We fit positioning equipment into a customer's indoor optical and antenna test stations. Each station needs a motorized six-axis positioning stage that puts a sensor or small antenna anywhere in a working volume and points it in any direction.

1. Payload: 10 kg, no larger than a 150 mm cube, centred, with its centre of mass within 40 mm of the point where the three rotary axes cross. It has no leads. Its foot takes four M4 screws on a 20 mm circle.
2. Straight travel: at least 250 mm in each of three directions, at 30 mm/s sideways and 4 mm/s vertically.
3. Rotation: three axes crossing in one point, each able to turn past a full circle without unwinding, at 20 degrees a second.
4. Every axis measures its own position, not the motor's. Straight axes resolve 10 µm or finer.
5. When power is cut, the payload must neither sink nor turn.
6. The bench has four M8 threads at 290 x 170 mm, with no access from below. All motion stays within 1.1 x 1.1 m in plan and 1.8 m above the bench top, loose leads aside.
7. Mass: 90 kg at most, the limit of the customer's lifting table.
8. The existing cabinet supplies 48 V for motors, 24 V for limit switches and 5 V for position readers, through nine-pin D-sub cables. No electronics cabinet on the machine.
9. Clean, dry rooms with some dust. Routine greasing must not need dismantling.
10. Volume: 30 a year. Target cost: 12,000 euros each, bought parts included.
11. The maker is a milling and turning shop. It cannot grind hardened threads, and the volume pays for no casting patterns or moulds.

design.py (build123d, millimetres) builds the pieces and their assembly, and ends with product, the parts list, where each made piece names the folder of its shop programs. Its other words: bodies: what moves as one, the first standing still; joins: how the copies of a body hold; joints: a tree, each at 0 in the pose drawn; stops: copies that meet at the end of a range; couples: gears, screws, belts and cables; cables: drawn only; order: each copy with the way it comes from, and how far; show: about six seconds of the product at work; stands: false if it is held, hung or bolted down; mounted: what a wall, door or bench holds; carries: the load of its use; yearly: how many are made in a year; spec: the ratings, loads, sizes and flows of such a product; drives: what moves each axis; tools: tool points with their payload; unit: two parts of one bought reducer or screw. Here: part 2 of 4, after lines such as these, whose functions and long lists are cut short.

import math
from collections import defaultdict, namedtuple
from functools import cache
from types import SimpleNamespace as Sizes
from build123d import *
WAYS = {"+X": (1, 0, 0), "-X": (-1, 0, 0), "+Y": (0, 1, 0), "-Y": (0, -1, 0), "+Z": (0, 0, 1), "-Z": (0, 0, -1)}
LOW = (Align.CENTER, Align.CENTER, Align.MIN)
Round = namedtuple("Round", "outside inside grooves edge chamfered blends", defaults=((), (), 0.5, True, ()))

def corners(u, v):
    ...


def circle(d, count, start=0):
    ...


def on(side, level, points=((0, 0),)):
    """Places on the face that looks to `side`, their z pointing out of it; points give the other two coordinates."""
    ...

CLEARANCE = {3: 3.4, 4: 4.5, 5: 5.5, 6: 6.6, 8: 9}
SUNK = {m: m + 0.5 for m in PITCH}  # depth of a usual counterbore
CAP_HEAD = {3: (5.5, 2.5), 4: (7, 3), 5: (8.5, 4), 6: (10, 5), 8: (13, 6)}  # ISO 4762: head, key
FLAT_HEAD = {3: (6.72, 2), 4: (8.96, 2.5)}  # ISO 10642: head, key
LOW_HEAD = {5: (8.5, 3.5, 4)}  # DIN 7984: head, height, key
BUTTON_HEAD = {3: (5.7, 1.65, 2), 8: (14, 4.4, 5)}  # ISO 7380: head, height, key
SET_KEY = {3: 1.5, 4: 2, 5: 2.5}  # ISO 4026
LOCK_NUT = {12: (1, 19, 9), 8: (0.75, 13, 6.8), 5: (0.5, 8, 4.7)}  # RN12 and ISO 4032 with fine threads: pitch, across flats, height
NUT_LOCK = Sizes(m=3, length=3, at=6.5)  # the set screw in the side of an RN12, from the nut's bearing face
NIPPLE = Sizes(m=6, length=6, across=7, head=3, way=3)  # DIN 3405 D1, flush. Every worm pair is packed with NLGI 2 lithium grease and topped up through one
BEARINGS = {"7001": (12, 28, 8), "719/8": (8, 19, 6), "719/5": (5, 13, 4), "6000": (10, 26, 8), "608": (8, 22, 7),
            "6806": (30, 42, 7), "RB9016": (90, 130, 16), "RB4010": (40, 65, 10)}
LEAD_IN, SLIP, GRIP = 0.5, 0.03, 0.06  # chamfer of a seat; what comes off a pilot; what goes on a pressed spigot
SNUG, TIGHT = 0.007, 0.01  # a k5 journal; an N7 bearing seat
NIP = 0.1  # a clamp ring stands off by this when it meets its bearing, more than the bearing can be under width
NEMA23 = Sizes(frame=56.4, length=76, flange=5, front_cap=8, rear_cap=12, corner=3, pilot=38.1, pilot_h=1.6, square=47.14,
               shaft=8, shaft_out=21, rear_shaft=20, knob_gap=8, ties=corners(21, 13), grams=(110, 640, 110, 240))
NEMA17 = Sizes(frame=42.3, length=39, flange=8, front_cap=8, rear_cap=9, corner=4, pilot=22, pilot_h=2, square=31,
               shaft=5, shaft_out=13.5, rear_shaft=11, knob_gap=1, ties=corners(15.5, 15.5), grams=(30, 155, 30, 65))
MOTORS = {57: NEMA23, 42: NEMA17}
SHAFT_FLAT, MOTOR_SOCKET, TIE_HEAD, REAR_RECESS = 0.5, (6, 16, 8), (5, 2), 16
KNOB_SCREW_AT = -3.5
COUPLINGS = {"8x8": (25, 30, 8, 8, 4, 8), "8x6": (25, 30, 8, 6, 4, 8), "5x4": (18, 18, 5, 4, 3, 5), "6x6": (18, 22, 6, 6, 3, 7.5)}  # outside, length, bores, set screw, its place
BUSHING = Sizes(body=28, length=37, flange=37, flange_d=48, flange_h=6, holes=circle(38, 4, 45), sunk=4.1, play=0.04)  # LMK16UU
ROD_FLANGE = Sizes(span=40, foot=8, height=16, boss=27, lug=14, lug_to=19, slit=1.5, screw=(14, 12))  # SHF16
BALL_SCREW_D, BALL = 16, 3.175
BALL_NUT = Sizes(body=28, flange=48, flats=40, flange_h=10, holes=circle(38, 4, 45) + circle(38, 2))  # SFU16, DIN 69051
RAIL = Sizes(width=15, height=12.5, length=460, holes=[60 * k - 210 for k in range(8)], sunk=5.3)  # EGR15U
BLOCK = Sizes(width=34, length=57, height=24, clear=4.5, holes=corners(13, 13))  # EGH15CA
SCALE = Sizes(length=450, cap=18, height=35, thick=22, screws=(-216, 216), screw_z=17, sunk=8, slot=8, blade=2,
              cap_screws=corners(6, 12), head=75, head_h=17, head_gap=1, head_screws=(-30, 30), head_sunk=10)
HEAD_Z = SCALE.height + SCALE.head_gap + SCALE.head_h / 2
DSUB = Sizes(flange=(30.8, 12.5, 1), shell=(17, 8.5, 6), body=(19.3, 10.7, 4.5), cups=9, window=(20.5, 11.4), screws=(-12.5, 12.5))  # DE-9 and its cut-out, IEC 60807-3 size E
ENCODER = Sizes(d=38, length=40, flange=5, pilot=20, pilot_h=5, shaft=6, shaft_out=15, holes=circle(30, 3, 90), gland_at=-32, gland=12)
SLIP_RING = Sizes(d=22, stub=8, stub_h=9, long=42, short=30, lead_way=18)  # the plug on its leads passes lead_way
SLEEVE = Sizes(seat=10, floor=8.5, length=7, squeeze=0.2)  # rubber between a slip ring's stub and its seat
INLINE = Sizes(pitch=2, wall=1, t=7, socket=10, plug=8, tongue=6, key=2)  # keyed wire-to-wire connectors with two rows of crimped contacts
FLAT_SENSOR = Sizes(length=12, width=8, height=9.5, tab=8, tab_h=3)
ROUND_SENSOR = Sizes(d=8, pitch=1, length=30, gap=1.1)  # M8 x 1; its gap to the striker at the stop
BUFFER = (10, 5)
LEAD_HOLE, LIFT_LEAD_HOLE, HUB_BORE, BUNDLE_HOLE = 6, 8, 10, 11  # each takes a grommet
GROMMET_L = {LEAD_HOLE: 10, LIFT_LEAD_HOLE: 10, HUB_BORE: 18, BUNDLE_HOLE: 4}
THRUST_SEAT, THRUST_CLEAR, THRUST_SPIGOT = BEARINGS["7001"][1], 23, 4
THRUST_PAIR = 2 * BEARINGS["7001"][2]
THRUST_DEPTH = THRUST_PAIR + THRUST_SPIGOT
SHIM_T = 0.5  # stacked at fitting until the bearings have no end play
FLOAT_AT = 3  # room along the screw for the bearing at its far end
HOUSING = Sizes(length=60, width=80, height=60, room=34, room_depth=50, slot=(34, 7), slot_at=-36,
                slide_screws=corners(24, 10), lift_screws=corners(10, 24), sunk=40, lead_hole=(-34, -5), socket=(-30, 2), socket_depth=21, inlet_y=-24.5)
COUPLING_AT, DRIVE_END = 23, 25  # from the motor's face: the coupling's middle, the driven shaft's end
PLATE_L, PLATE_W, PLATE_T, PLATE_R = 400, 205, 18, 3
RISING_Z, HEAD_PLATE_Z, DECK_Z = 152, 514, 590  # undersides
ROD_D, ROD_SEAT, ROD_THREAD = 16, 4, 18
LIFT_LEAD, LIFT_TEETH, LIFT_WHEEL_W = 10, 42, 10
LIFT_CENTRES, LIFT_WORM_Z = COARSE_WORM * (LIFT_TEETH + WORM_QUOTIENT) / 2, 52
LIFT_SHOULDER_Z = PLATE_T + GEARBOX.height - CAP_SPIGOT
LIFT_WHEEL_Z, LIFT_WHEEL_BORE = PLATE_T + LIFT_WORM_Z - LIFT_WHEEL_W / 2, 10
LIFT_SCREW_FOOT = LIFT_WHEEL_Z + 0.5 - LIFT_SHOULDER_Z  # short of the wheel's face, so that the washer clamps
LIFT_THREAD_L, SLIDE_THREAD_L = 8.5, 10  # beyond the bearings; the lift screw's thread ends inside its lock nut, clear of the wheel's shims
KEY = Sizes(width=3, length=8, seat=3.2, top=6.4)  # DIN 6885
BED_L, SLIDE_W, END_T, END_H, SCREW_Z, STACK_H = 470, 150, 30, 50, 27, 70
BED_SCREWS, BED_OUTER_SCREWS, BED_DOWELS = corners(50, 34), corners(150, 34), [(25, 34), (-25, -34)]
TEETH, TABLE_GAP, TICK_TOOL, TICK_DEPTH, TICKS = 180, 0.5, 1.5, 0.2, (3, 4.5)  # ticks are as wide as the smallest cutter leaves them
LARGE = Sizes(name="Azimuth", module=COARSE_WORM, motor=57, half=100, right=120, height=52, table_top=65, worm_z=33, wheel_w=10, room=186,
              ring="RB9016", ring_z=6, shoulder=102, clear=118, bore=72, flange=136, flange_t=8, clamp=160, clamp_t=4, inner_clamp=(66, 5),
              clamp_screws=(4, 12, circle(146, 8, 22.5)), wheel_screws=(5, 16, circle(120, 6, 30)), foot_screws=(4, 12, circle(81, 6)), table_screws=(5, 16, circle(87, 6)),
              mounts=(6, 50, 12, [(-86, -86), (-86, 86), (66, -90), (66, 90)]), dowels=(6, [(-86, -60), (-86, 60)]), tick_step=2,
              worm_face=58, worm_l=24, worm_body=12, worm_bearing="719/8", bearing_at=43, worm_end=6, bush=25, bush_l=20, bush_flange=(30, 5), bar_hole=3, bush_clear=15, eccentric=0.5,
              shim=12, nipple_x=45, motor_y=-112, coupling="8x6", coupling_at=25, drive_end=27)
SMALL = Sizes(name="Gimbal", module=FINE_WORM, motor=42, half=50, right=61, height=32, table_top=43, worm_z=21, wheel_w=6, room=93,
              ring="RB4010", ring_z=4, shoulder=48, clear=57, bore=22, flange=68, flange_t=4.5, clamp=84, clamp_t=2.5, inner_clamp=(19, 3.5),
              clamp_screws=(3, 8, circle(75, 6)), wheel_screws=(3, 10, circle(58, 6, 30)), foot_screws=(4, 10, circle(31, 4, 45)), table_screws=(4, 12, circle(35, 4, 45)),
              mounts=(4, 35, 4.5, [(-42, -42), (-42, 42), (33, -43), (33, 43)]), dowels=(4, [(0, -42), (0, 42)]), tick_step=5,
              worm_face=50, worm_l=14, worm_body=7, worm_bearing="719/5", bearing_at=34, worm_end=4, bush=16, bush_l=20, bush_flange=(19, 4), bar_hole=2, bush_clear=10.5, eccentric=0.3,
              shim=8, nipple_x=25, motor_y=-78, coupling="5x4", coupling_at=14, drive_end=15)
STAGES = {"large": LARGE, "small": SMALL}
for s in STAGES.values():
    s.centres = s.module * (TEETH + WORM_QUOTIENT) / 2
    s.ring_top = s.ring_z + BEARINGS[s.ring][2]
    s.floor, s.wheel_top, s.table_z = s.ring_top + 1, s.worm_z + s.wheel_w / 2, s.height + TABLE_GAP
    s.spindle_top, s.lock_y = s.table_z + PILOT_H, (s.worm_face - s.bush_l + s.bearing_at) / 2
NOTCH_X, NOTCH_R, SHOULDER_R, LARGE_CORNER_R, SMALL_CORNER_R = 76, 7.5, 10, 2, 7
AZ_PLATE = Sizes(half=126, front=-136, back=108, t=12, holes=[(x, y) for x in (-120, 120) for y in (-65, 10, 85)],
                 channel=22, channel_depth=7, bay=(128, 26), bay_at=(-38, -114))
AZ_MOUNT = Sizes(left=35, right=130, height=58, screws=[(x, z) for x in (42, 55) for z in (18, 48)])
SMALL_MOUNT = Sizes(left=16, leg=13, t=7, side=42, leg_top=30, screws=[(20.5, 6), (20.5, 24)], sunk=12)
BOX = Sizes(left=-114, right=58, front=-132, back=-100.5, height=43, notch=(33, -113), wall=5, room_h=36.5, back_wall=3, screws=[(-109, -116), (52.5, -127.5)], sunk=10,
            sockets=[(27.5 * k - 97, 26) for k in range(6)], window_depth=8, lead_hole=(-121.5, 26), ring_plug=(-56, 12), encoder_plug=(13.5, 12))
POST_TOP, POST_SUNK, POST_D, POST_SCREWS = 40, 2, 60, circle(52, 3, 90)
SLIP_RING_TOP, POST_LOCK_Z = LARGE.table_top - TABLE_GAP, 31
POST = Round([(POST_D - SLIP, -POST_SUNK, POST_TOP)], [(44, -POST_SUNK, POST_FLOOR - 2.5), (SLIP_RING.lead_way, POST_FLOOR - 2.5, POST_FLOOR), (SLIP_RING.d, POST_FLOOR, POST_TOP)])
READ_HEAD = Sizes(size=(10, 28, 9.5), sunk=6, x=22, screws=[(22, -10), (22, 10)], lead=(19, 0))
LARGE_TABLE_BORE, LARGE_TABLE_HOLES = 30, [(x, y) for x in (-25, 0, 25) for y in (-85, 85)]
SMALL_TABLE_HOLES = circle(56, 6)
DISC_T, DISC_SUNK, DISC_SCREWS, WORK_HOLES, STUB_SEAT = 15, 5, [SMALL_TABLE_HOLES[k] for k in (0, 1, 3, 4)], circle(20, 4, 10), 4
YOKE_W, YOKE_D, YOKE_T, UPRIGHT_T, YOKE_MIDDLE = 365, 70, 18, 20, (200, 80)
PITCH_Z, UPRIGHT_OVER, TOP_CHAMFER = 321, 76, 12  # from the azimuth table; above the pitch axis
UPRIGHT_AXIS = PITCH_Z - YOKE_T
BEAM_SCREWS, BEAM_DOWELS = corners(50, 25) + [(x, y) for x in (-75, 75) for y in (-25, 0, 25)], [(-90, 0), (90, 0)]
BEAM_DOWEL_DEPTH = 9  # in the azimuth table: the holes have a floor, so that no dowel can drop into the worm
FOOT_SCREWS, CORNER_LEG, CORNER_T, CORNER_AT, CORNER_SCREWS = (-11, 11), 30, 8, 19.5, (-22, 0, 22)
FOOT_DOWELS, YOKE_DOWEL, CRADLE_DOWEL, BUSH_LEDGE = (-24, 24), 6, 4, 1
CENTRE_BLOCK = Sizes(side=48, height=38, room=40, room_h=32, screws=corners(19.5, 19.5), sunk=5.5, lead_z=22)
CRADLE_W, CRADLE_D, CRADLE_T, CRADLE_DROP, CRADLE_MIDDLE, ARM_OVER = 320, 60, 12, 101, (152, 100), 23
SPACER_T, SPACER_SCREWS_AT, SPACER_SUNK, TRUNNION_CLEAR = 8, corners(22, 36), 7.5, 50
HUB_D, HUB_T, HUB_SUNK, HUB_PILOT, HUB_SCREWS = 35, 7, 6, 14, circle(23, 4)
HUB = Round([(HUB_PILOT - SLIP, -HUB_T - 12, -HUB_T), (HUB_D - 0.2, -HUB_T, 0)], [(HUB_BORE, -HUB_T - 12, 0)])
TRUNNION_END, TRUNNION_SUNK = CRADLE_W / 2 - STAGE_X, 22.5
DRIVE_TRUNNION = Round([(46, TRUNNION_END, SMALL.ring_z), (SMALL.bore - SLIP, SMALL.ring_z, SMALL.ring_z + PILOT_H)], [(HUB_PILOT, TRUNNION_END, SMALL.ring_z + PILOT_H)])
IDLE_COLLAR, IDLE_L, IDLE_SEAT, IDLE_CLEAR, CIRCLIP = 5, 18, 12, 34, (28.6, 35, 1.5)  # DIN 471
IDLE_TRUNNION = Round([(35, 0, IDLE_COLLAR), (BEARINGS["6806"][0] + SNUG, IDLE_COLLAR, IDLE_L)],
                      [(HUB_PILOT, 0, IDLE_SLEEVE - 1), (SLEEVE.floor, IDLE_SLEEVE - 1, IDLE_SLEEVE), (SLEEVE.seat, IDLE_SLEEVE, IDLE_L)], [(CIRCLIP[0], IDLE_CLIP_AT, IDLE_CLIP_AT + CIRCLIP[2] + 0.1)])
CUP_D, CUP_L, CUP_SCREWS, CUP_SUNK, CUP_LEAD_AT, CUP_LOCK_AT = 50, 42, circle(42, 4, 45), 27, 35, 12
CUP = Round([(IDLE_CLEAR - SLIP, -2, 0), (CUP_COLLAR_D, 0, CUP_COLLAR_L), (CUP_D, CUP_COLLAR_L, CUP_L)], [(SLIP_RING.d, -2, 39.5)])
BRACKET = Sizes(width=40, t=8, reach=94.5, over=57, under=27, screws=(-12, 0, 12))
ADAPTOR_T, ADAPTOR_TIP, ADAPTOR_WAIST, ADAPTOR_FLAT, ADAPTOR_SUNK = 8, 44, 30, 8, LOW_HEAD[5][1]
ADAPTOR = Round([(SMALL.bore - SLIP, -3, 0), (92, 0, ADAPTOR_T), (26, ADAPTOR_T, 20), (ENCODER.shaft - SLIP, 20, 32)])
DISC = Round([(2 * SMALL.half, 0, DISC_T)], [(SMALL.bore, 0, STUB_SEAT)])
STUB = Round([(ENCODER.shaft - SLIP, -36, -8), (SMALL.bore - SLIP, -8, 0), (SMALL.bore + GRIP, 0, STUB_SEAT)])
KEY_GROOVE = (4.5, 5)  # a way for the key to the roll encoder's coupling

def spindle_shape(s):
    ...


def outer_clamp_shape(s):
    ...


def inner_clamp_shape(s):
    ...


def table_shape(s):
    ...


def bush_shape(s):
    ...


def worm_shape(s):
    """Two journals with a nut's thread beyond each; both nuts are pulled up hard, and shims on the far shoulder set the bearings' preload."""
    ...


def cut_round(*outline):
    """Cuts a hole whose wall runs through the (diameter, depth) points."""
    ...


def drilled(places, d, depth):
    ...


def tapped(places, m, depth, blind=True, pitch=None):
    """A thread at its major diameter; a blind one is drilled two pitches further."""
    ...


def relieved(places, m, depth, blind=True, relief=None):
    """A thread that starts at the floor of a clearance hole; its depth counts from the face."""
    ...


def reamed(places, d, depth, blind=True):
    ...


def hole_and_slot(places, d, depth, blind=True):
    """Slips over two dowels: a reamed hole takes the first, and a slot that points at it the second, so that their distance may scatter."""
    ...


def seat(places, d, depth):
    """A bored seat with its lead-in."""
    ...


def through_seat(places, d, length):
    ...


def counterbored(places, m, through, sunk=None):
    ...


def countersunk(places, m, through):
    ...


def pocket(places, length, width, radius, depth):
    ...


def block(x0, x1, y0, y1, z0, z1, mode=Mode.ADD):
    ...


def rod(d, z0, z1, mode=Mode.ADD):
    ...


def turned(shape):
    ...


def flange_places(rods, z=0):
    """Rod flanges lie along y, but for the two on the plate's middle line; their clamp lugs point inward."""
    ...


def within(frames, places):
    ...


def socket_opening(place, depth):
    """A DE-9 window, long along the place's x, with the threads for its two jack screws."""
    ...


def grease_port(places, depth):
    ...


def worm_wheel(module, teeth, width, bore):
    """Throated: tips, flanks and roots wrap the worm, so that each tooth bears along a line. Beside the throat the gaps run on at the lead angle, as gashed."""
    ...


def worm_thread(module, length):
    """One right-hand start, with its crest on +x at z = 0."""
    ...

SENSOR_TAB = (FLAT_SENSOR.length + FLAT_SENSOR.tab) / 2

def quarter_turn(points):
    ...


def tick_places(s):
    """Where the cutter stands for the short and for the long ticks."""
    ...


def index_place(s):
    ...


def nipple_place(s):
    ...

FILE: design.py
def stage_rooms(s):
    """What both sizes of housing hold: the main bearing, the wheel's room, the worm's bore and a way for grease onto the teeth."""
    drilled(on("+Z", s.height), s.room, s.height - s.floor)
    seat(on("+Z", s.floor), BEARINGS[s.ring][1], s.floor - s.ring_z)
    drilled(on("+Z", s.floor), s.clear, s.floor)
    m, length, holes = s.clamp_screws
    tapped(on("+Z", s.floor, holes), m, length - s.clamp_t + 1.5)
    m, _, sunk, holes = s.mounts
    counterbored(on("+Z", s.height, holes), m, s.height, sunk)
    hole_and_slot(on("-Z", 0, s.dowels[1]), s.dowels[0], s.dowels[0] + 3)
    through_seat(on("-Y", -s.worm_face, [(s.centres, s.worm_z + s.eccentric)]), s.bush, 2 * s.worm_face)
    grease_port(nipple_place(s), s.half / 2)
    drilled(on("+Z", s.height, [index_place(s)]), TICK_TOOL, TICKS[1])


def bush_locks(s):
    """Places of the set screws that lock the eccentric bushes, on the housing's face; their brass tips leave no dent."""
    if s is LARGE:
        return on("+X", s.right, [(y, s.worm_z + s.eccentric) for y in (-s.lock_y, s.lock_y)])
    return on("-Z", 0, [(s.centres, y) for y in (-s.lock_y, s.lock_y)])


@cache
def make_azimuth_housing():
    s = LARGE
    with BuildPart() as housing:
        with BuildSketch() as plan:
            with Locations(((NOTCH_X - s.half) / 2, 0)):
                RectangleRounded(s.half + NOTCH_X, 2 * s.half, LARGE_CORNER_R)
            with Locations((s.right / 2, 0)):
                Rectangle(s.right, 2 * s.worm_face)
            fillet([v for v in plan.vertices() if abs(v.X - NOTCH_X) < 0.01 and abs(abs(v.Y) - s.worm_face) < 0.01], NOTCH_R)
        extrude(amount=s.height)
        fillet(housing.edges().group_by(Axis.X)[-1].sort_by(Axis.Z)[-1], SHOULDER_R)
        stage_rooms(s)
        tapped(bush_locks(s), 5, s.right - s.centres, blind=False)
        tapped(on("-Y", -s.half, AZ_MOUNT.screws), 5, 11)
    return housing.part


def small_outline():
    s = SMALL
    with BuildSketch() as plan:
        with Locations(((s.right - s.half) / 2, 0)):
            Rectangle(s.half + s.right, 2 * s.half)
        fillet(plan.vertices().group_by(Axis.X)[0], SMALL_CORNER_R)
    return plan.sketch


@cache
def make_gimbal_housing():
    s = SMALL
    with BuildPart() as housing:
        extrude(small_outline(), s.height)
        stage_rooms(s)
        tapped(bush_locks(s), 4, s.worm_z, blind=False)
        tapped(on("-Y", -s.half, SMALL_MOUNT.screws), 3, 5)
    return housing.part


@cache
def make_spindle(size):
    s = STAGES[size]
    with BuildPart() as spindle:
        turned(spindle_shape(s))
        m, _, holes = s.wheel_screws
        drilled(on("+Z", s.wheel_top + s.flange_t, holes), CLEARANCE[m], s.flange_t)
        tapped(on("+Z", s.spindle_top, s.table_screws[2]), s.table_screws[0], 12 if s is LARGE else 9)
        tapped(on("-Z", s.ring_z + NIP, s.foot_screws[2]), s.foot_screws[0], 9.5)
    return spindle.part


@cache
def make_outer_clamp(size):
    s = STAGES[size]
    with BuildPart() as ring:
        turned(outer_clamp_shape(s))
        countersunk(on("+Z", s.clamp_t, s.clamp_screws[2]), s.clamp_screws[0], s.clamp_t)
    return ring.part


@cache
def make_inner_clamp(size):
    s = STAGES[size]
    with BuildPart() as ring:
        turned(inner_clamp_shape(s))
        countersunk(on("-Z", -s.inner_clamp[1], s.foot_screws[2]), s.foot_screws[0], s.inner_clamp[1])
    return ring.part


@cache
def make_wheel(size):
    s = STAGES[size]
    with BuildPart() as wheel:
        worm_wheel(s.module, TEETH, s.wheel_w, s.shoulder)
        tapped(on("+Z", s.wheel_w, s.wheel_screws[2]), s.wheel_screws[0], s.wheel_w, blind=False)
    return wheel.part


@cache
def make_worm(size):
    s = STAGES[size]
    with BuildPart() as worm:
        turned(worm_shape(s))
        worm_thread(s.module, s.worm_l)
    return worm.part


@cache
def make_eccentric_bush(size):
    """Carries a worm bearing off centre. A two-pronged bar, put into both bushes' cross holes from the open side, turns them together and sets the backlash."""
    s = STAGES[size]
    flange, t = s.bush_flange
    with BuildPart() as bush:
        turned(bush_shape(s))
        drilled(on("+X", flange / 2, [(0, t / 2)]), s.bar_hole, flange)
        axis = on("+Z", t, [(0, -s.eccentric)])
        drilled(axis, s.bush_clear, s.bush_l + t)
        seat(axis, BEARINGS[s.worm_bearing][1] - TIGHT, s.worm_face + t - s.bearing_at)
    return bush.part


@cache
def make_table(size):
    """Threads that may stay empty are blind, so that no dirt falls on the wheel."""
    s = STAGES[size]
    t = s.table_top - s.table_z
    with BuildPart() as table:
        turned(table_shape(s))
        counterbored(on("+Z", t, s.table_screws[2]), s.table_screws[0], t)
        if s is LARGE:
            tapped(on("+Z", t, BEAM_SCREWS), 6, t, blind=False)
            tapped(on("+Z", t, LARGE_TABLE_HOLES), 6, 8)
            reamed(on("+Z", t, BEAM_DOWELS), 6, BEAM_DOWEL_DEPTH, blind=False)
        else:
            tapped(on("+Z", t, SMALL_TABLE_HOLES), 5, 7.3)
        for places, length in zip(tick_places(s), TICKS):
            drilled(on("-Z", 0, places), TICK_TOOL, length)
    return table.part


def motor_holes(s):
    half = MOTORS[s.motor].square / 2
    return [(s.centres + x, s.worm_z + z) for x, z in corners(half, half)]


@cache
def make_azimuth_mount():
    s, m = LARGE, AZ_MOUNT
    t = -s.half - s.motor_y
    with BuildPart() as mount:
        block(m.left, m.right, s.motor_y, -s.half, s.worm_z - m.height / 2, s.worm_z + m.height / 2)
        fillet(mount.edges().filter_by(Axis.Y), 3)
        seat(on("-Y", s.motor_y, [(s.centres, s.worm_z)]), NEMA23.pilot, t)  # NEMA 23
        tapped(on("-Y", s.motor_y, motor_holes(s)), 4, t, blind=False)
        counterbored(on("-Y", s.motor_y, m.screws), 5, t)
    return mount.part


@cache
def make_gimbal_mount():
    """Its screws' play lets the motor follow the worm once the backlash is set: they are tightened with the coupling slid over both shafts."""
    s, m = SMALL, SMALL_MOUNT
    with BuildPart() as mount:
        block(s.centres - m.side / 2, s.centres + m.side / 2, s.motor_y, s.motor_y + m.t, 0, m.side)
        block(m.left, m.left + m.leg, s.motor_y, -s.half, 0, m.leg_top)
        fillet(mount.edges().filter_by(Axis.Y).sort_by_distance((s.centres - m.side / 2, s.motor_y + m.t / 2, m.leg_top))[0], 3)
        seat(on("-Y", s.motor_y, [(s.centres, s.worm_z)]), NEMA17.pilot, m.t)  # NEMA 17
        counterbored(on("+Y", s.motor_y + m.t, motor_holes(s)), 3, m.t)
        counterbored(on("-Y", s.motor_y, m.screws), 3, -s.half - s.motor_y, m.sunk)
    return mount.part


PLATE_SCREWS, PLATE_DOWELS = quarter_turn(quarter_turn(BED_SCREWS)), quarter_turn(quarter_turn(BED_DOWELS))


@cache
def make_azimuth_plate():
    """Its top face is at z = 0. A channel leads the cables from the post to the connector box."""
    p = AZ_PLATE
    with BuildPart() as plate:
        block(-p.half, p.half, p.front, p.back, -p.t, 0)
        fillet(plate.edges().filter_by(Axis.Z), PLATE_R)
        seat(on("+Z", 0), POST_D, POST_SUNK)
        pocket(on("+Z", 0, [(0, (p.bay_at[1] + p.channel / 2) / 2)]), p.channel, p.channel / 2 - p.bay_at[1], 8, p.channel_depth)
        pocket(on("+Z", 0, [p.bay_at]), *p.bay, 8, p.channel_depth)
        counterbored(on("+Z", 0, PLATE_SCREWS), 6, p.t)
        hole_and_slot(on("-Z", -p.t, PLATE_DOWELS), 6, p.t, blind=False)
        reamed(on("+Z", 0, LARGE.dowels[1]), 6, p.t, blind=False)
        tapped(on("+Z", 0, LARGE.mounts[3] + p.holes), 6, p.t, blind=False)
        counterbored(on("-Z", -p.t, POST_SCREWS), 4, p.t)
        tapped(on("+Z", 0, BOX.screws), 3, p.t, blind=False)
    return plate.part


BOX_SOCKETS = [place * Rot(0, 0, 90) for place in on("-Y", BOX.front, BOX.sockets)]


@cache
def make_connector_box():
    """Wired on the bench, plugged to the leads in the bay, and screwed down over them from above."""
    b, (notch_x, notch_y) = BOX, BOX.notch
    left, right, front = b.left + 2 * b.wall, b.right - 2 * b.wall, b.front + b.wall
    with BuildPart() as box:
        with BuildSketch() as plan:
            Polygon((b.left, b.front), (b.right, b.front), (b.right, notch_y), b.notch, (notch_x, b.back), (b.left, b.back), align=None)
            fillet(plan.vertices().sort_by_distance(b.notch)[0], 4.5)
        extrude(amount=b.height)
        with BuildSketch() as room:
            Polygon((left, front), (right, front), (right, notch_y - 4), (notch_x - b.wall, notch_y - 4), (notch_x - b.wall, b.back - b.back_wall), (left, b.back - b.back_wall), align=None)
            fillet(room.vertices(), 4.5)
        extrude(amount=b.room_h, mode=Mode.SUBTRACT)
        for place in BOX_SOCKETS:
            socket_opening(place, b.window_depth)
        counterbored(on("+Z", b.height, b.screws), 3, b.height, b.sunk)
        drilled(on("+X", b.right, [b.lead_hole]), LEAD_HOLE, 3 * b.wall)
    return box.part


@cache
def make_centre_post():
    """Stands in the azimuth spindle: it holds the slip ring's body and carries the encoder's read head."""
    with BuildPart() as post:
        turned(POST)
        tapped(on("-Z", -POST_SUNK, POST_SCREWS), 4, 9)
        tapped(on("+Z", POST_TOP, READ_HEAD.screws), 3, 5.5)
        drilled(on("+Z", POST_TOP, [READ_HEAD.lead]), 4.5, POST_TOP - POST.inside[0][2])
        tapped(on("-X", -POST_D / 2, [(0, POST_LOCK_Z)]), 4, POST_D / 2, blind=False)
    return post.part


@cache
def make_work_disc():
    with BuildPart() as disc:
        turned(DISC)
        counterbored(on("+Z", DISC_T, DISC_SCREWS), 5, DISC_T, DISC_SUNK)
        tapped(on("+Z", DISC_T, WORK_HOLES), 4, 7)
    return disc.part


@cache
def make_encoder_stub():
    """Pressed into the work disc, it centres the disc on the table and turns the roll encoder."""
    with BuildPart() as stub:
        turned(STUB)
    return stub.part


# ================================================================ made pieces: yoke and cradle
def beam(width, depth, t, middle, leg_t, m, dowel):
    """A beam, wider in the middle, with the holes for a leg's dowels and screws and the threads for a corner bracket at each end."""
    with BuildSketch() as plan:
        Rectangle(width, depth)
        Rectangle(*middle)
        fillet([v for v in plan.vertices() if abs(abs(v.X) - middle[0] / 2) < 0.01 and abs(abs(v.Y) - depth / 2) < 0.01], 4.5)
    extrude(plan.sketch, t)
    counterbored(leg_screws(width, leg_t), m, t)
    for side in (-1, 1):
        hole_and_slot(on("+Z", t, [(side * (width - leg_t) / 2, y) for y in FOOT_DOWELS]), dowel, 8.5)
    tapped(on("+Z", t, [(side * (width / 2 - leg_t - CORNER_AT), y) for side in (-1, 1) for y in CORNER_SCREWS]), 4, t, blind=False)


def leg_screws(width, leg_t):
    return on("-Z", 0, [(side * (width - leg_t) / 2, y) for side in (-1, 1) for y in FOOT_SCREWS])


def leg_dowels(t):
    return on("-Z", 0, [(t / 2, y) for y in FOOT_DOWELS])


def leg(depth, height, t, m, dowel):
    """An upright or arm: its inner face is at x = 0, its outer at t. Two dowels in its foot put its bore on the pitch axis."""
    with BuildSketch(Plane.YZ) as outline:
        Rectangle(depth, height, align=(Align.CENTER, Align.MIN))
        chamfer(outline.vertices().group_by(Axis.Y)[-1], TOP_CHAMFER)
    extrude(outline.sketch, t)
    tapped(on("-Z", 0, [(t / 2, y) for y in FOOT_SCREWS]), m, 16)
    reamed(leg_dowels(t), dowel, 9, blind=False)
    tapped(on("-X", 0, [(y, CORNER_AT) for y in CORNER_SCREWS]), 4, t, blind=False)


def about_pitch_axis(points):
    return [(y, UPRIGHT_AXIS + z) for y, z in points]


@cache
def make_yoke_beam():
    with BuildPart() as yoke:
        beam(YOKE_W, YOKE_D, YOKE_T, YOKE_MIDDLE, UPRIGHT_T, 6, YOKE_DOWEL)
        counterbored(on("+Z", YOKE_T, BEAM_SCREWS), 6, YOKE_T)
        hole_and_slot(on("-Z", 0, BEAM_DOWELS), 6, 9)
        seat(on("+Z", YOKE_T), SLIP_RING.d, YOKE_T - BUSH_LEDGE)
        drilled(on("+Z", YOKE_T), SLIP_RING.lead_way, YOKE_T)
        tapped(on("+Z", YOKE_T, CENTRE_BLOCK.screws), 3, 9)
    return yoke.part


@cache
def make_drive_upright():
    with BuildPart() as upright:
        leg(YOKE_D, UPRIGHT_AXIS + UPRIGHT_OVER, UPRIGHT_T, 6, YOKE_DOWEL)
        drilled(on("-X", 0, [(0, UPRIGHT_AXIS)]), TRUNNION_CLEAR, UPRIGHT_T)
        counterbored(on("-X", 0, about_pitch_axis(SPACER_SCREWS_AT)), 5, UPRIGHT_T, SPACER_SUNK)
        counterbored(on("-X", 0, about_pitch_axis([(y, BRACKET.over) for y in BRACKET.screws])), 3, UPRIGHT_T, BRACKET.t)
        reamed(on("+X", UPRIGHT_T, about_pitch_axis(SMALL.dowels[1])), 4, 7)
    return upright.part


@cache
def make_idle_upright():
    with BuildPart() as upright:
        leg(YOKE_D, UPRIGHT_AXIS + UPRIGHT_OVER, UPRIGHT_T, 6, YOKE_DOWEL)
        seat(on("-X", 0, [(0, UPRIGHT_AXIS)]), BEARINGS["6806"][1], IDLE_SEAT)
        seat(on("+X", UPRIGHT_T, [(0, UPRIGHT_AXIS)]), IDLE_CLEAR, UPRIGHT_T)
        tapped(on("+X", UPRIGHT_T, about_pitch_axis(CUP_SCREWS)), 3, 5.8)
    return upright.part


CORNER_HOLES = on("+Z", CORNER_T, [(-CORNER_AT, y) for y in CORNER_SCREWS]), on("-X", -CORNER_T, [(y, CORNER_AT) for y in CORNER_SCREWS])


@cache
def make_corner_bracket(length):
    with BuildPart() as corner:
        block(-CORNER_LEG, 0, -length / 2, length / 2, 0, CORNER_T)
        block(-CORNER_T, 0, -length / 2, length / 2, 0, CORNER_LEG)
        for places in CORNER_HOLES:
            counterbored(places, 4, CORNER_T)
    return corner.part


@cache
def make_centre_block():
    c = CENTRE_BLOCK
    with BuildPart() as cover:
        Box(c.side, c.side, c.height, align=LOW)
        drilled(on("-Z", 0), c.room, c.room_h)
        counterbored(on("+Z", c.height, c.screws), 3, c.height, c.sunk)
        drilled(on("-Y", -c.side / 2, [(0, c.lead_z)]), BUNDLE_HOLE, c.side / 2)
    return cover.part


def small_stage_seat(level, t):
    """Threads and key holes under a small stage."""
    tapped(on("+Z", level, SMALL.mounts[3]), 4, t, blind=False)
    drilled([Pos(0, 0, level - t) * place for place in bush_locks(SMALL)], 5.5, t)


@cache
def make_stage_spacer():
    with BuildPart() as spacer:
        extrude(small_outline(), -SPACER_T)
        drilled(on("+Z", 0), TRUNNION_CLEAR, SPACER_T)
        tapped(on("+Z", 0, SPACER_SCREWS_AT), 5, SPACER_T, blind=False)
        small_stage_seat(0, SPACER_T)
        hole_and_slot(on("-Z", -SPACER_T, SMALL.dowels[1]), 4, SPACER_T, blind=False)
    return spacer.part


@cache
def make_cradle_beam():
    width, depth = KEY_GROOVE
    with BuildPart() as cradle:
        beam(CRADLE_W, CRADLE_D, CRADLE_T, CRADLE_MIDDLE, CRADLE_T, 5, CRADLE_DOWEL)
        small_stage_seat(CRADLE_T, CRADLE_T)
        reamed(on("+Z", CRADLE_T, SMALL.dowels[1]), 4, CRADLE_T, blind=False)
        seat(on("-Z", 0), ENCODER.pilot, CRADLE_T)
        counterbored(on("+Z", CRADLE_T, ENCODER.holes), 3, CRADLE_T, 5.5)
        with Locations(Rot(0, 0, 60)):
            block(0, CRADLE_MIDDLE[0], -width / 2, width / 2, CRADLE_T - depth, CRADLE_T, Mode.SUBTRACT)
    return cradle.part


@cache
def make_cradle_arm():
    axis = [(0, CRADLE_DROP)]
    with BuildPart() as arm:
        leg(CRADLE_D, CRADLE_DROP + ARM_OVER, CRADLE_T, 5, CRADLE_DOWEL)
        drilled(on("-X", 0, axis), HUB_D, HUB_SUNK)
        seat(on("-X", HUB_SUNK, axis), HUB_PILOT, CRADLE_T)
        drilled(on("-X", 0, [(y, CRADLE_DROP + z) for y, z in HUB_SCREWS]), CLEARANCE[4], CRADLE_T)
    return arm.part


@cache
def make_hub():
    with BuildPart() as hub:
        turned(HUB)
        counterbored(on("+Z", 0, HUB_SCREWS), 4, HUB_T)
    return hub.part


@cache
def make_drive_trunnion():
    """Takes the place of the pitch spindle's inner clamp ring, and reaches through the upright to the cradle."""
    with BuildPart() as trunnion:
        turned(DRIVE_TRUNNION)
        counterbored(on("-Z", TRUNNION_END, SMALL.foot_screws[2]), 4, SMALL.ring_z - TRUNNION_END, TRUNNION_SUNK)
        tapped(on("-Z", TRUNNION_END, HUB_SCREWS), 4, 9)
    return trunnion.part


@cache
def make_idle_trunnion():
    with BuildPart() as trunnion:
        turned(IDLE_TRUNNION)
        tapped(on("-Z", 0, HUB_SCREWS), 4, 9)
    return trunnion.part


@cache
def make_slip_ring_cup():
    with BuildPart() as cup:
        turned(CUP)
        counterbored(on("+Z", CUP_L, CUP_SCREWS), 3, CUP_L, CUP_SUNK)
        drilled(on("-Y", -CUP_D / 2, [(0, CUP_LEAD_AT)]), LEAD_HOLE, CUP_D / 2)
        tapped(on("-X", -CUP_D / 2, [(0, CUP_LOCK_AT)]), 4, CUP_D / 2, blind=False)
    return cup.part


@cache
def make_bracket_bar():
    b = BRACKET
    with BuildPart() as bar:
        block(0, b.reach, -b.width / 2, b.width / 2, -b.t / 2, b.t / 2)
        for side, x in (("-X", 0), ("+X", b.reach)):
            tapped(on(side, x, [(y, 0) for y in b.screws]), 3, 9)
    return bar.part


@cache
def make_encoder_plate():
    b = BRACKET
    with BuildPart() as plate:
        block(-b.width / 2, b.width / 2, -b.under, b.over + b.t / 2, 0, b.t)
        seat(on("+Z", b.t), ENCODER.pilot, b.t)
        counterbored(on("-Z", 0, ENCODER.holes), 3, b.t)
        counterbored(on("+Z", b.t, [(x, b.over) for x in b.screws]), 3, b.t)
    return plate.part


ADAPTOR_SCREWS = SMALL_TABLE_HOLES[::3]

@cache
def make_encoder_adaptor():
    """A rhombic plate on the pitch table, with a stub for the encoder's coupling."""
    half = [(ADAPTOR_TIP, -ADAPTOR_FLAT), (ADAPTOR_TIP, ADAPTOR_FLAT), (ADAPTOR_FLAT, ADAPTOR_WAIST), (-ADAPTOR_FLAT, ADAPTOR_WAIST)]
    with BuildPart() as adaptor:
        turned(ADAPTOR)
        with BuildSketch():
            Polygon(*half, *[(-x, -y) for x, y in half], align=None)
        extrude(amount=ADAPTOR.outside[-1][2], both=True, mode=Mode.INTERSECT)
        counterbored(on("+Z", ADAPTOR_T, ADAPTOR_SCREWS), 5, ADAPTOR_T, ADAPTOR_SUNK)
    return adaptor.part


# ================================================================ bought parts
def key_socket(top, across, depth):
    with BuildSketch(Plane.XY.offset(top)) as socket:
        RegularPolygon(across / 2, 6, major_radius=False)
    extrude(socket.sketch, -depth, mode=Mode.SUBTRACT)


def hexagon(across, z0, z1):
    with BuildSketch(Plane.XY.offset(z0)) as outline:
        RegularPolygon(across / 2, 6, major_radius=False)
    extrude(outline.sketch, z1 - z0)


def revolved(*points):
    with BuildSketch(Plane.XZ) as section:
        Polygon((0, points[0][1]), *points, (0, points[-1][1]), align=None)
    revolve(section.sketch, Axis.Z)


def shank(m, length):
    return (0.38 * m, -length), (m / 2, 0.12 * m - length)


@cache
def make_cap_screw(m, length):
    head, key = CAP_HEAD[m]
    with BuildPart() as screw:
        revolved(*shank(m, length), (m / 2, 0), (head / 2, 0), (head / 2, 0.9 * m), (0.45 * head, m))
        key_socket(m, key, 0.55 * m)
    return screw.part


@cache
def make_low_screw(m, length):
    head, height, key = LOW_HEAD[m]
    with BuildPart() as screw:
        revolved(*shank(m, length), (m / 2, 0), (head / 2, 0), (head / 2, 0.9 * height), (0.45 * head, height))
        key_socket(height, key, 0.75 * height)
    return screw.part


@cache
def make_flat_screw(m, length):
    head, key = FLAT_HEAD[m]
    with BuildPart() as screw:
        revolved(*shank(m, length), (m / 2, (m - head) / 2), (head / 2, 0))
        key_socket(0, key, 0.4 * m)
    return screw.part


@cache
def make_button_screw(m, length):
    head, height, key = BUTTON_HEAD[m]
    with BuildPart() as screw:
        revolved(*shank(m, length), (m / 2, 0), (head / 2, 0), (head / 2, 0.15 * height), (0.42 * head, 0.55 * height), (0.23 * head, height))
        key_socket(height, key, 0.6 * height)
    return screw.part


@cache
def make_set_screw(m, length):
    with BuildPart() as screw:
        revolved(*shank(m, length), (m / 2, 0))
        key_socket(0, SET_KEY[m], 0.39 * length)
    return screw.part


@cache
def make_jack_screw():
    with BuildPart() as screw:
        hexagon(4.75, 0, 5)
        rod(3, -6, 0)
        rod(2.4, 1, 5, Mode.SUBTRACT)
    return screw.part


@cache
def make_dowel(d, length):
    with BuildPart() as pin:
        turned(Round([(d, 0, length)], edge=d / 10))
    return pin.part


@cache
def make_ring(bore, outside, height):
    with BuildPart() as ring:
        turned(Round([(outside, 0, height)], [(bore, 0, height)], edge=0.3))
    return ring.part


@cache
def make_clip(groove, outside, t, mouth):
    with BuildPart() as clip:
        rod(outside, 0, t)
        rod(groove, 0, t, Mode.SUBTRACT)
        block(-outside, 0, -mouth / 2, mouth / 2, 0, t, Mode.SUBTRACT)
    return clip.part


def ball_row(kind, play, mode):
    """The balls of a deep-groove bearing, which hold its rings together along the axis, as one bead"""
    d, outside, width = BEARINGS[kind]
    if kind.startswith("6"):
        with Locations((0, 0, width / 2)):
            Torus((d + outside) / 4, (outside - d) / 8 + play, mode=mode)


@cache
def make_inner_ring(kind):
    d, outside, width = BEARINGS[kind]
    with BuildPart() as ring:
        add(make_ring(d, (d + outside) / 2 - 0.1, width))
        ball_row(kind, 0, Mode.ADD)
    return ring.part


@cache
def make_outer_ring(kind):
    d, outside, width = BEARINGS[kind]
    with BuildPart() as ring:
        add(make_ring((d + outside) / 2 + 0.1, outside, width))
        ball_row(kind, 0.05, Mode.SUBTRACT)
    return ring.part


@cache
def make_nut(d, across, height):
    rim = 0.58 * across
    with BuildPart() as nut:
        revolved((across / 2, 0), (rim, d / 10), (rim, height - d / 10), (across / 2, height))
        with BuildSketch():
            RegularPolygon(across / 2, 6, major_radius=False)
        extrude(amount=height, mode=Mode.INTERSECT)
        rod(d, 0, height, Mode.SUBTRACT)
    return nut.part


@cache
def make_lock_nut(d):
    across = LOCK_NUT[d][1]
    with BuildPart() as nut:
        add(make_nut(d, *LOCK_NUT[d][1:]))
        if d == BEARINGS["7001"][0]:
            drilled(on("+Y", across / 2, [(0, NUT_LOCK.at)]), NUT_LOCK.m, across / 2)
    return nut.part


@cache
def make_shim(bore, outside, t=SHIM_T):
    with BuildPart() as shim:
        rod(outside, 0, t)
        rod(bore, 0, t, Mode.SUBTRACT)
    return shim.part


def make_worm_shim(s):
    return make_shim(BEARINGS[s.worm_bearing][0] + 0.1, s.shim)


@cache
def make_nipple():
    n = NIPPLE
    with BuildPart() as nipple:
        hexagon(n.across, 0, n.head)
        rod(n.m, -n.length, 0)
        with Locations((0, 0, n.head)):
            cut_round((n.m, 0), (2, 2))
    return nipple.part


def inline_width(ways):
    return INLINE.pitch * ways / 2 + 2 * INLINE.wall


def inline_tongue(ways, play=0, mode=Mode.ADD):
    c, half = INLINE, inline_width(ways) / 2 - INLINE.wall + play
    block(-half, half, -c.tongue - play, 0, c.wall - play, c.t - c.wall + play, mode)
    block(-c.key / 2 - play, c.key / 2 + play, -c.tongue - play, 0, c.wall, c.t, mode)


# A connector lies on z = 0 and parts at y = 0, its socket toward -y.
@cache
def make_inline_socket(ways):
    half = inline_width(ways) / 2
    with BuildPart() as socket:
        block(-half, half, -INLINE.socket, 0, 0, INLINE.t)
        inline_tongue(ways, 0.05, Mode.SUBTRACT)
    return socket.part


@cache
def make_inline_plug(ways):
    c, half = INLINE, inline_width(ways) / 2
    with BuildPart() as plug:
        block(-half, half, 0, c.plug, c.wall, c.t - c.wall)
        inline_tongue(ways)
    return plug.part


def make_stub_sleeve():
    return make_ring(SLIP_RING.stub - SLEEVE.squeeze, SLEEVE.seat + SLEEVE.squeeze, SLEEVE.length)


@cache
def make_key():
    with BuildPart() as key:
        with BuildSketch(Plane.YZ.offset(KEY.seat)):
            SlotOverall(KEY.length, KEY.width, rotation=90)
        extrude(amount=KEY.width)
    return key.part


@cache
def make_buffer():
    d, t = BUFFER
    with BuildPart() as pad:
        revolved((0.42 * d, -t), (d / 2, 0))
    return pad.part


@cache
def make_grommet(hole):
    with BuildPart() as grommet:
        turned(Round([(hole + 0.2, -GROMMET_L[hole], 0), (hole + 2.5, 0, 1)], [(hole - 2, -GROMMET_L[hole], 1)], edge=0.3))
    return grommet.part


def motor_section(m, z0, z1, shrink=0):
    """A stepper's body: NEMA 23 has its corners scalloped for the screws, NEMA 17 chamfered."""
    with BuildSketch(Plane.XY.offset(z0)) as section:
        Rectangle(m.frame - shrink, m.frame - shrink)
        if m is NEMA23:
            with Locations(*corners(m.frame / 2, m.frame / 2)):
                RectangleRounded(19, 19, 5, mode=Mode.SUBTRACT)
            chamfer([v for v in section.vertices() if max(abs(v.X), abs(v.Y)) > (m.frame - shrink) / 2 - 0.01], 2)
        else:
            chamfer(section.vertices(), m.corner + 4 * shrink)
    extrude(section.sketch, z1 - z0)


@cache
def make_motor_front(frame):
    m = MOTORS[frame]
    holes = on("+Z", 0, corners(m.square / 2, m.square / 2))
    with BuildPart() as cap:
        motor_section(m, -m.front_cap, 0)
        rod(m.pilot - 0.05, 0, m.pilot_h)
        if m is NEMA23:
            with BuildSketch():
                RectangleRounded(m.frame, m.frame, m.corner)
            extrude(amount=-m.flange)
            drilled(holes, 4.5, m.flange)
        else:
            drilled(holes, 3, 6)
        rod(m.shaft + 0.1, -m.front_cap, m.pilot_h, Mode.SUBTRACT)
    return cap.part


@cache
def make_motor_stator(frame):
    m = MOTORS[frame]
    with BuildPart() as stator:
        motor_section(m, m.rear_cap - m.length, -m.front_cap, 0.4)
        rod(0.6 * m.frame + 0.2, -m.length, 0, Mode.SUBTRACT)
    return stator.part


@cache
def make_motor_rear(frame):
    m, (out, width, height) = MOTORS[frame], MOTOR_SOCKET
    with BuildPart() as cap:
        motor_section(m, -m.length, m.rear_cap - m.length)
        block(-m.frame / 2 - out, 0, -width / 2, width / 2, -m.length, height - m.length)
        rod(m.shaft + 0.1, -m.length, 0, Mode.SUBTRACT)
        drilled(on("-Z", -m.length), REAR_RECESS, 1)
        drilled(on("-Z", -m.length, m.ties), TIE_HEAD[0] + 1, TIE_HEAD[1])
        with Locations(*on("-Z", -m.length, m.ties)):
            rod(TIE_HEAD[0], -TIE_HEAD[1], -0.2)
            rod(2, -1.5, 0, Mode.SUBTRACT)
    return cap.part


@cache
def make_motor_rotor(frame):
    m = MOTORS[frame]
    with BuildPart() as rotor:
        rod(m.shaft, -m.length - m.rear_shaft, m.shaft_out)
        rod(0.6 * m.frame, m.rear_cap - m.length + 0.1, -m.front_cap - 0.1)
        for z0, z1 in ((m.pilot_h + 2, m.shaft_out), (-m.length - m.rear_shaft, -m.length - m.knob_gap)):
            block(-m.shaft, m.shaft, m.shaft / 2 - SHAFT_FLAT, m.shaft, z0, z1, Mode.SUBTRACT)
    return rotor.part


@cache
def make_coupling(kind):
    d, length, first, second, m, at = COUPLINGS[kind]
    with BuildPart() as coupling:
        turned(Round([(d, -length / 2, length / 2)], [(first, -length / 2, 0), (second, 0, length / 2)], [(d - 3, z - 0.3, z + 0.3) for z in (-3, -1, 1, 3)], 0.3))
        drilled(on("+Y", d / 2, [(0, -at), (0, at)]), m, d / 2)
    return coupling.part


@cache
def make_bushing():
    b = BUSHING
    with BuildPart() as bushing:
        with BuildSketch():
            Rectangle(b.flange, b.flange)
            Circle(b.flange_d / 2, mode=Mode.INTERSECT)
        extrude(amount=b.flange_h)
        rod(b.body - 0.01, b.flange_h - b.length, 0)
        rod(ROD_D + b.play, -b.length, b.length, Mode.SUBTRACT)
        with Locations(*on("+Z", b.flange_h, b.holes)):
            cut_round((7.5, 0), (7.5, b.sunk), (CLEARANCE[4], b.sunk), (CLEARANCE[4], b.flange_h))
    return bushing.part


FLANGE_CLAMP = on("+X", ROD_FLANGE.lug / 2, [ROD_FLANGE.screw])


@cache
def make_rod_flange():
    f = ROD_FLANGE
    with BuildPart() as flange:
        with BuildSketch():
            Polygon((-f.span / 2 - 2, -4.6), (-5, -12.5), (5, -12.5), (f.span / 2 + 2, -4.6), (f.span / 2 + 2, 4.6), (5, 12.5), (-5, 12.5), (-f.span / 2 - 2, 4.6), align=None)
            with Locations(*circle(f.span, 2)):
                Circle(5.2)
        extrude(amount=f.foot)
        rod(f.boss, 0, f.height)
        block(-f.lug / 2, f.lug / 2, 0, f.lug_to, 0, f.height)
        rod(ROD_D, 0, f.height, Mode.SUBTRACT)
        block(-f.slit / 2, f.slit / 2, 0, f.lug_to, 0, f.height, Mode.SUBTRACT)
        drilled(on("+Z", f.foot, circle(f.span, 2)), CLEARANCE[5], f.foot)
        with Locations(*FLANGE_CLAMP):
            cut_round((7.5, -f.boss), (7.5, 0), (CLEARANCE[4], 0), (CLEARANCE[4], f.lug / 2), (4, f.lug / 2), (4, f.boss))
    return flange.part


def screw_journal(thread):
    """The fixed end of a ball screw: a BK12 journal and M12 x 1 thread under its shoulder at z = 0."""
    rod(BEARINGS["7001"][0], -THRUST_PAIR - thread, 0)


def floating_journal(z):
    d, _, width = BEARINGS["6000"]
    turned(Round([(d + SNUG, z, z + width + 3)], grooves=[(8, z + width, z + width + 1.05)]))


SLIDE_SHOULDER = -BED_L / 2 - END_T + THRUST_DEPTH


@cache
def make_slide_screw():  # its ball track is left plain
    far = BED_L / 2 + FLOAT_AT - SLIDE_SHOULDER
    with BuildPart() as screw:
        floating_journal(far)
        rod(BALL_SCREW_D, 0, far)
        screw_journal(SLIDE_THREAD_L)
        rod(8, DRIVE_END - HOUSING.length - THRUST_DEPTH, 0)
    return screw.part


@cache
def make_lift_screw():
    far, foot = HEAD_PLATE_Z + PLATE_T - BEARINGS["6000"][2] - LIFT_SHOULDER_Z, LIFT_SCREW_FOOT
    ball_track = Face(Wire([Edge.make_circle(BALL / 2, Plane((BALL_SCREW_D / 2 + 0.3, 0, 0), z_dir=(0, 1, 0)))]))
    one_turn = Solid.sweep(ball_track, Wire([Edge.make_helix(LIFT_LEAD, LIFT_LEAD, BALL_SCREW_D / 2)]), is_frenet=True)
    with BuildPart() as screw:
        floating_journal(far)
        rod(BALL_SCREW_D, 0, far)
        with Locations(*[Pos(0, 0, z) * Rot(0, 0, start) for z in range(LIFT_LEAD, far - 2 * LIFT_LEAD, LIFT_LEAD) for start in (90, 270)]):
            add(one_turn, mode=Mode.SUBTRACT)
        screw_journal(LIFT_THREAD_L)
        rod(LIFT_WHEEL_BORE - SLIP, foot, 0)
        relieved(on("-Z", foot), 4, 10)
        with Locations((0, 0, PLATE_T + LIFT_WORM_Z - LIFT_SHOULDER_Z)):
            add(make_key(), mode=Mode.SUBTRACT)
    return screw.part


@cache
def make_ball_nut(length):
    """Its flange lies under z = 0, its body above."""
    n = BALL_NUT
    with BuildPart() as nut:
        with BuildSketch():
            Circle(n.flange / 2)
            Rectangle(n.flange, n.flats, mode=Mode.INTERSECT)
        extrude(amount=-n.flange_h)
        rod(n.body - 0.02, 0, length - n.flange_h)
        rod(BALL_SCREW_D + 0.1, -length, length, Mode.SUBTRACT)
        drilled(on("+Z", 0, n.holes), CLEARANCE[5], n.flange_h)
    return nut.part


def rail_section(play):
    w, h = RAIL.width / 2 + play, RAIL.height + play
    side = [(w, -play), (w, 5 + play), (w - 2, 6.5 + play), (w - 2, 8.5 - play), (w, 10 - play), (w, h)]
    with BuildSketch(Plane.YZ) as section:
        Polygon(*side, *[(-y, z) for y, z in side[::-1]], align=None)
    return section.sketch


@cache
def make_rail():
    with BuildPart() as rail:
        extrude(rail_section(0), RAIL.length / 2, both=True)
        with Locations(*on("+Z", RAIL.height, [(x, 0) for x in RAIL.holes])):
            cut_round((7.5, 0), (7.5, RAIL.sunk), (CLEARANCE[4], RAIL.sunk), (CLEARANCE[4], RAIL.height))
    return rail.part


@cache
def make_rail_block():
    b = BLOCK
    with BuildPart() as runner:
        block(-b.length / 2, b.length / 2, -b.width / 2, b.width / 2, b.clear, b.height)
        extrude(rail_section(0.04), b.length, both=True, mode=Mode.SUBTRACT)
        drilled(on("+Z", b.height, b.holes), 4, 6)
    return runner.part


# A scale lies along x; its back is at y = 0, its front at -thick, its lips on top.
@cache
def make_scale_housing():
    s, end = SCALE, SCALE.length / 2 - SCALE.cap
    with BuildPart() as housing:
        block(-end, end, -s.thick, 0, 0, s.height)
        chamfer(housing.edges().filter_by(Axis.X).group_by(Axis.Z)[0], 1.5)
        chamfer(housing.edges().filter_by(Axis.X).group_by(Axis.Z)[-1], 3)
        block(-end, end, 3 - s.thick, -3, 3, s.height - 4, Mode.SUBTRACT)
        block(-end, end, (-s.thick - s.slot) / 2, (s.slot - s.thick) / 2, 3, s.height, Mode.SUBTRACT)
        block(-end, end, -s.thick, 0.6 - s.thick, s.height - 9, s.height - 8, Mode.SUBTRACT)
    return housing.part


@cache
def make_scale_cap():
    """Built about its screw, and alike toward both ends."""
    s = SCALE
    with BuildPart() as cap:
        block(-s.cap / 2, s.cap / 2, -s.thick, 0, 0, s.height)
        chamfer(cap.edges().filter_by(Axis.X), 1.5)
        counterbored(on("-Y", -s.thick, [(0, s.screw_z)]), 4, s.thick, s.sunk)
        drilled(on("+Z", s.height, [(0, -s.thick / 2)]), 8, 6)
        for side, x in (("-X", -s.cap / 2), ("+X", s.cap / 2)):
            heads = on(side, x, [(y - s.thick / 2, z + s.height / 2) for y, z in s.cap_screws])
            drilled(heads, 4, 1)
            drilled(heads, 1.5, 2)
    return cap.part


@cache
def make_scale_lip():
    s = SCALE
    with BuildPart() as lip:
        Box(s.length - 2 * s.cap, (s.slot - s.blade) / 2 - 0.1, 3, align=(Align.CENTER, Align.MIN, Align.MAX))
    return lip.part


@cache
def make_read_head():
    s, low = SCALE, SCALE.height + SCALE.head_gap
    with BuildPart() as head:
        block(-s.head / 2, s.head / 2, -s.thick, 0, low, low + s.head_h)
        chamfer(head.edges().filter_by(Axis.X), 1)
        block(-15, 15, (-s.thick - s.blade) / 2, (s.blade - s.thick) / 2, 20, low)
        block(-20, 20, 3.1 - s.thick, -3.1, 3.1, s.height - 4.1)
        counterbored(on("-Y", -s.thick, [(x, HEAD_Z) for x in s.head_screws]), 4, s.thick, s.head_sunk)
    return head.part


def d_shell(z0, z1, shrink=0, mode=Mode.ADD):
    length, width = DSUB.shell[0] / 2 - shrink, DSUB.shell[1] / 2 - shrink
    with BuildSketch(Plane.XY.offset(z0)) as outline:
        Polygon((-length, width), (1.5 - length, -width), (length - 1.5, -width), (length, width), align=None)
        fillet(outline.vertices(), 2.2 - shrink)
    extrude(outline.sketch, z1 - z0, dir=(0, 0, 1), mode=mode)


DSUB_PINS = [(2.77 * k, 1.42) for k in range(-2, 3)] + [(2.77 * (k + 0.5), -1.42) for k in range(-2, 2)]


def d_face():
    length, width, t = DSUB.flange
    with BuildSketch() as flange:
        RectangleRounded(length, width, 1.5)
    extrude(flange.sketch, t)
    d_shell(t, t + DSUB.shell[2])
    d_shell(t + 1, t + DSUB.shell[2], 0.6, Mode.SUBTRACT)
    with Locations(*DSUB_PINS):
        rod(1, t, t + 5)
    drilled(on("+Z", t, [(x, 0) for x in DSUB.screws]), 3.2, t)


@cache
def make_socket():
    length, width, depth = DSUB.body
    with BuildPart() as socket:
        d_face()
        with BuildSketch():
            RectangleRounded(length, width, 3)
        extrude(amount=-depth)
        with Locations(*DSUB_PINS):
            rod(1.6, -DSUB.cups, -depth)
    return socket.part


PLUG_L, PLUG_T, PLUG_INLET = 42, 15, (6.2, 12)


@cache
def make_plug():
    with BuildPart() as plug:
        d_face()
        with BuildSketch(Plane.XZ):
            Polygon((-16, 0), (16, 0), (16, -7), (11, -9), (11, -24), (6, -PLUG_L), (-6, -PLUG_L), (-11, -24), (-11, -9), (-16, -7), align=None)
        extrude(amount=PLUG_T / 2, both=True)
        drilled(on("-Z", -PLUG_L), PLUG_INLET[0], PLUG_INLET[1])
    return plug.part


# An encoder's face is at z = 0, its shaft along +z, its cable gland toward -y.
@cache
def make_encoder_flange():
    e = ENCODER
    with BuildPart() as flange:
        turned(Round([(e.d, -e.flange - 2, 0), (e.pilot - 0.02, 0, e.pilot_h)], [(e.shaft + 0.1, -e.flange - 2, e.pilot_h)], edge=0.3))
        drilled(on("+Z", 0, e.holes), 3, e.flange + 1.5)
    return flange.part


@cache
def make_encoder_body():
    e = ENCODER
    with BuildPart() as body:
        rod(e.d, -e.length, -e.flange - 2)
        fillet(body.edges().sort_by(Axis.Z)[0], 2.5)
        rod(e.d - 4, 2 - e.length, 0, Mode.SUBTRACT)
        with Locations(*on("-Y", 2 - e.d / 2, [(0, e.gland_at)])):
            rod(10, 0, 4)
    return body.part


@cache
def make_encoder_gland():
    with BuildPart() as gland:
        hexagon(9, 0, 5)
        rod(8, 5, ENCODER.gland - 2)
    return gland.part


@cache
def make_encoder_shaft():
    e = ENCODER
    with BuildPart() as shaft:
        rod(e.shaft, -e.flange - 4, e.shaft_out)
        rod(e.d - 8, -e.flange - 4, -e.flange - 2.1)
    return shaft.part


@cache
def make_slip_ring_body(length):
    """The stub leaves at z = 0, toward -z."""
    r = SLIP_RING
    with BuildPart() as body:
        rod(r.d - 0.04, 0, length)
        rod(r.stub + 0.1, 0, 20, Mode.SUBTRACT)
    return body.part


@cache
def make_slip_ring_stub():
    with BuildPart() as stub:
        rod(SLIP_RING.stub, 0, 19.9)
        turned(Round([(SLIP_RING.stub, -SLIP_RING.stub_h, 0)]))
    return stub.part


@cache
def make_ring_reader():
    with BuildPart() as head:
        Box(*READ_HEAD.size, align=LOW)
        counterbored(on("+Z", READ_HEAD.size[2], [(0, y) for _, y in READ_HEAD.screws]), 3, READ_HEAD.size[2], READ_HEAD.sunk)
    return head.part


@cache
def make_flat_sensor():
    f = FLAT_SENSOR
    with BuildPart() as sensor:
        Box(f.length, f.width, f.height, align=LOW)
        block(0, f.length / 2 + f.tab, -f.width / 2, f.width / 2, 0, f.tab_h)
        drilled(on("+Z", f.tab_h, [(SENSOR_TAB, 0)]), CLEARANCE[3], f.tab_h)
    return sensor.part


@cache
def make_round_sensor():
    with BuildPart() as sensor:
        rod(ROUND_SENSOR.d, 0, ROUND_SENSOR.length)
    return sensor.part


# ================================================================ where each copy goes, and in what order
places, bodies, joins = defaultdict(list), defaultdict(list, frame=[]), []
FLIP, HERE = Rot(180, 0, 0), Pos(0, 0, 0)


def point(frame, *xyz):
    return [round(v, 3) for v in (frame * Pos(*xyz)).position]


def way(frame, side="+Z"):
    return [round(v, 4) + 0.0 for v in (frame * Pos(WAYS.get(side, side))).position - frame.position]


def copy_of(name, body, place):
    places[name].append(place)
    bodies[body].append(f"{name}-{len(places[name])}")
    return bodies[body][-1]


def join(how, first, *others):
    joins.extend([other, first, how] for other in others)


class Order(list):
    """Steps of assembly. A piece comes in from one of its own sides."""

    def put(self, copies, direction, travel, **more):
        self.append({"put": copies, "from": direction, "travel": travel, **more})
        return copies

    def fit(self, name, body, place, side, travel, **more):
        return self.put([copy_of(name, body, place)], way(place, side), travel, **more)[0]

    def fit_all(self, name, body, where, side, travel):
        steps = defaultdict(list)
        for place in where:
            steps[tuple(way(place, side))].append(copy_of(name, body, place))
        return [copy for direction, copies in steps.items() for copy in self.put(copies, list(direction), travel)]

    def unit(self, parts, direction, travel):
        return self.put([copy_of(*part) for part in parts], direction, travel)

    def group(self, name, steps, direction, travel, **more):
        self.append({"group": name, "steps": steps})
        self.put(["@" + name], direction, travel, **more)

    def screws(self, m, length, body, frame, holes, sunk=None, kind="Cap screw"):
        sunk = SUNK[m] if sunk is None else sunk
        return self.fit_all(f"{kind} M{m}x{length}", body, [frame * hole * Pos(0, 0, -sunk) for hole in holes], "+Z", length + sunk + 3)

    def set_screws(self, m, length, body, frame, holes, sunk=0):
        return self.screws(m, length, body, frame, holes, sunk, "Set screw")

    def soft_screws(self, m, length, body, frame, holes, sunk=0):
        return self.screws(m, length, body, frame, holes, sunk, "Brass-tipped screw")

    def thrust_nut(self, body, place, travel):
        """An RN12 on its bearing, locked by the set screw in its +y side."""
        d, n = BEARINGS["7001"][0], NUT_LOCK
        self.fit(f"Lock nut M{d}", body, place, "+Z", travel)
        self.soft_screws(n.m, n.length, body, place, on("+Y", d / 2 + n.length, [(0, n.at)]))

    def connector(self, ways, body, place, onto, side="+Z", travel=10):
        """A mated pair, its socket stuck on by its adhesive back."""
        join("glue", onto, self.unit([(f"Lead socket {ways}", body, place), (f"Lead plug {ways}", body, place)], way(place, side), travel)[0])

    def dowels(self, d, length, body, frame, holes, into):
        join("press", into, *self.fit_all(f"Dowel {d}x{length}", body, [frame * hole * Pos(0, 0, -length / 2) for hole in holes], "+Z", length))

    def grommet(self, hole, body, frame, holes, into):
        join("press", into, self.fit(f"Grommet {hole}", body, frame * holes[0], "+Z", GROMMET_L[hole] + 2))

    def bearing(self, kind, shaft_body, housing_body, place, side, travel):
        return self.unit([(f"Bearing {kind} inner ring", shaft_body, place), (f"Bearing {kind} outer ring", housing_body, place)], way(place, side), travel)

    def socket(self, body, place):
        self.fit("D-sub socket", body, place, "+Z", 12)
        self.fit_all("Jack screw", body, [place * Pos(x, 0, DSUB.flange[2]) for x in DSUB.screws], "+Z", 10)

    def motor(self, frame, line, body, rotor, socket_side, travel):
        """line: z along the shaft from the motor's face, y toward the coupling's set screws."""
        case = line * Rot(0, 0, 0 if socket_side < 0 else 180)
        parts = self.unit([(f"Motor {frame} front cap", body, case), (f"Motor {frame} stator", body, case), (f"Motor {frame} rear cap", body, case),
                           (f"Motor {frame} rotor", rotor, line)], way(line, "-Z"), travel)
        m = MOTORS[frame]
        if m is NEMA23:
            self.screws(4, 16, body, line, on("-Z", -m.flange, corners(m.square / 2, m.square / 2)), 0)
        knob = line * Pos(0, 0, -m.length - m.knob_gap)
        self.fit(f"Knob {frame}", rotor, knob, "-Z", 18)
        self.set_screws(3, 4, rotor, knob, on("+Y", m.shaft / 2 - SHAFT_FLAT + 4, [(0, KNOB_SCREW_AT)]))
        return parts[1], parts[3]

    def coupling_screws(self, kind, body, place, flat=SHAFT_FLAT, ends=(0, 1)):
        d, _, first, second, m, at = COUPLINGS[kind]
        for end in ends:
            self.set_screws(m, 2 * m, body, place, on("+Y", (first / 2 - flat, second / 2 - SLIP / 2)[end] + 2 * m, [(0, (-at, at)[end])]))

    def motor_drive(self, housing, frame, line, body, rotor, hole, inlet, screws):
        """The bearing pair, lock nut, shim, housing, coupling and motor on the driven end of a screw or worm."""
        pair = line * Pos(0, 0, HOUSING.length + THRUST_SPIGOT)
        for z in (THRUST_PAIR / 2, 0):
            self.bearing("7001", rotor, body, pair * Pos(0, 0, z), "-Z", 60)
        self.thrust_nut(rotor, pair * Rot(0, 180, 0), 45)
        self.fit("Bearing shim", body, pair * FLIP, "+Z", 45)
        self.grommet(hole, body, frame, inlet, self.fit(housing, body, frame, "-X", 40))
        self.screws(4, 30, body, frame, on("-X", -HOUSING.length, screws), HOUSING.sunk)
        coupling = line * Pos(0, 0, COUPLING_AT)
        self.fit("Coupling 8x8", rotor, coupling, "-Z", 45)
        motor = self.motor(57, line, body, rotor, -1, 30)
        self.coupling_screws("8x8", rotor, coupling)
        return motor

    def scale(self, frame, body, head_body, head_at, end_screw):
        s = SCALE
        lips = [frame * Pos(0, -s.thick / 2, s.height) * Rot(0, 0, turn) * Pos(0, s.blade / 2 + 0.1, 0) for turn in (0, 180)]
        self.unit([("Scale housing", body, frame), *[("Scale end cap", body, frame * Pos(x, 0)) for x in s.screws], *[("Scale lip", body, lip) for lip in lips],
                   ("Scale read head", head_body, frame * Pos(head_at, 0))], way(frame, "-Y"), 40)
        self.screws(4, end_screw, body, frame, on("-Y", -s.thick, [(x, s.screw_z) for x in s.screws]), s.sunk, "Bright screw")
        self.screws(4, 20, head_body, frame, on("-Y", -s.thick, [(head_at + x, HEAD_Z) for x in s.head_screws]), s.head_sunk)

    def encoder(self, place, body, shaft_body):
        gland = place * on("-Y", -ENCODER.d / 2 - 2, [(0, ENCODER.gland_at)])[0]
        self.unit([("Encoder flange", body, place), ("Encoder body", body, place), ("Encoder gland", body, gland), ("Encoder shaft", shaft_body, place)], way(place, "-Z"), 25)


def facing(origin, z, y):
    return Plane(origin, x_dir=Vector(y).cross(Vector(z)), z_dir=z).location


def stand_rods(order, name, body, rods, z):
    """Each rod goes through its loose flange into its seat; the flange is clamped, and then screwed down where the rod has put it."""
    flanges = flange_places(rods, z)
    for flange, shaft in zip(order.fit_all("Rod flange", body, flanges, "+Z", 20), order.fit_all(name, body, on("+Z", z - ROD_SEAT, rods), "+Z", 30)):
        join("clamp", flange, shaft)
    order.screws(4, 12, body, HERE, within(flanges, FLANGE_CLAMP), 0)
    order.screws(5, 20, body, HERE, within(flanges, on("+Z", ROD_FLANGE.foot, circle(ROD_FLANGE.span, 2))), 0)
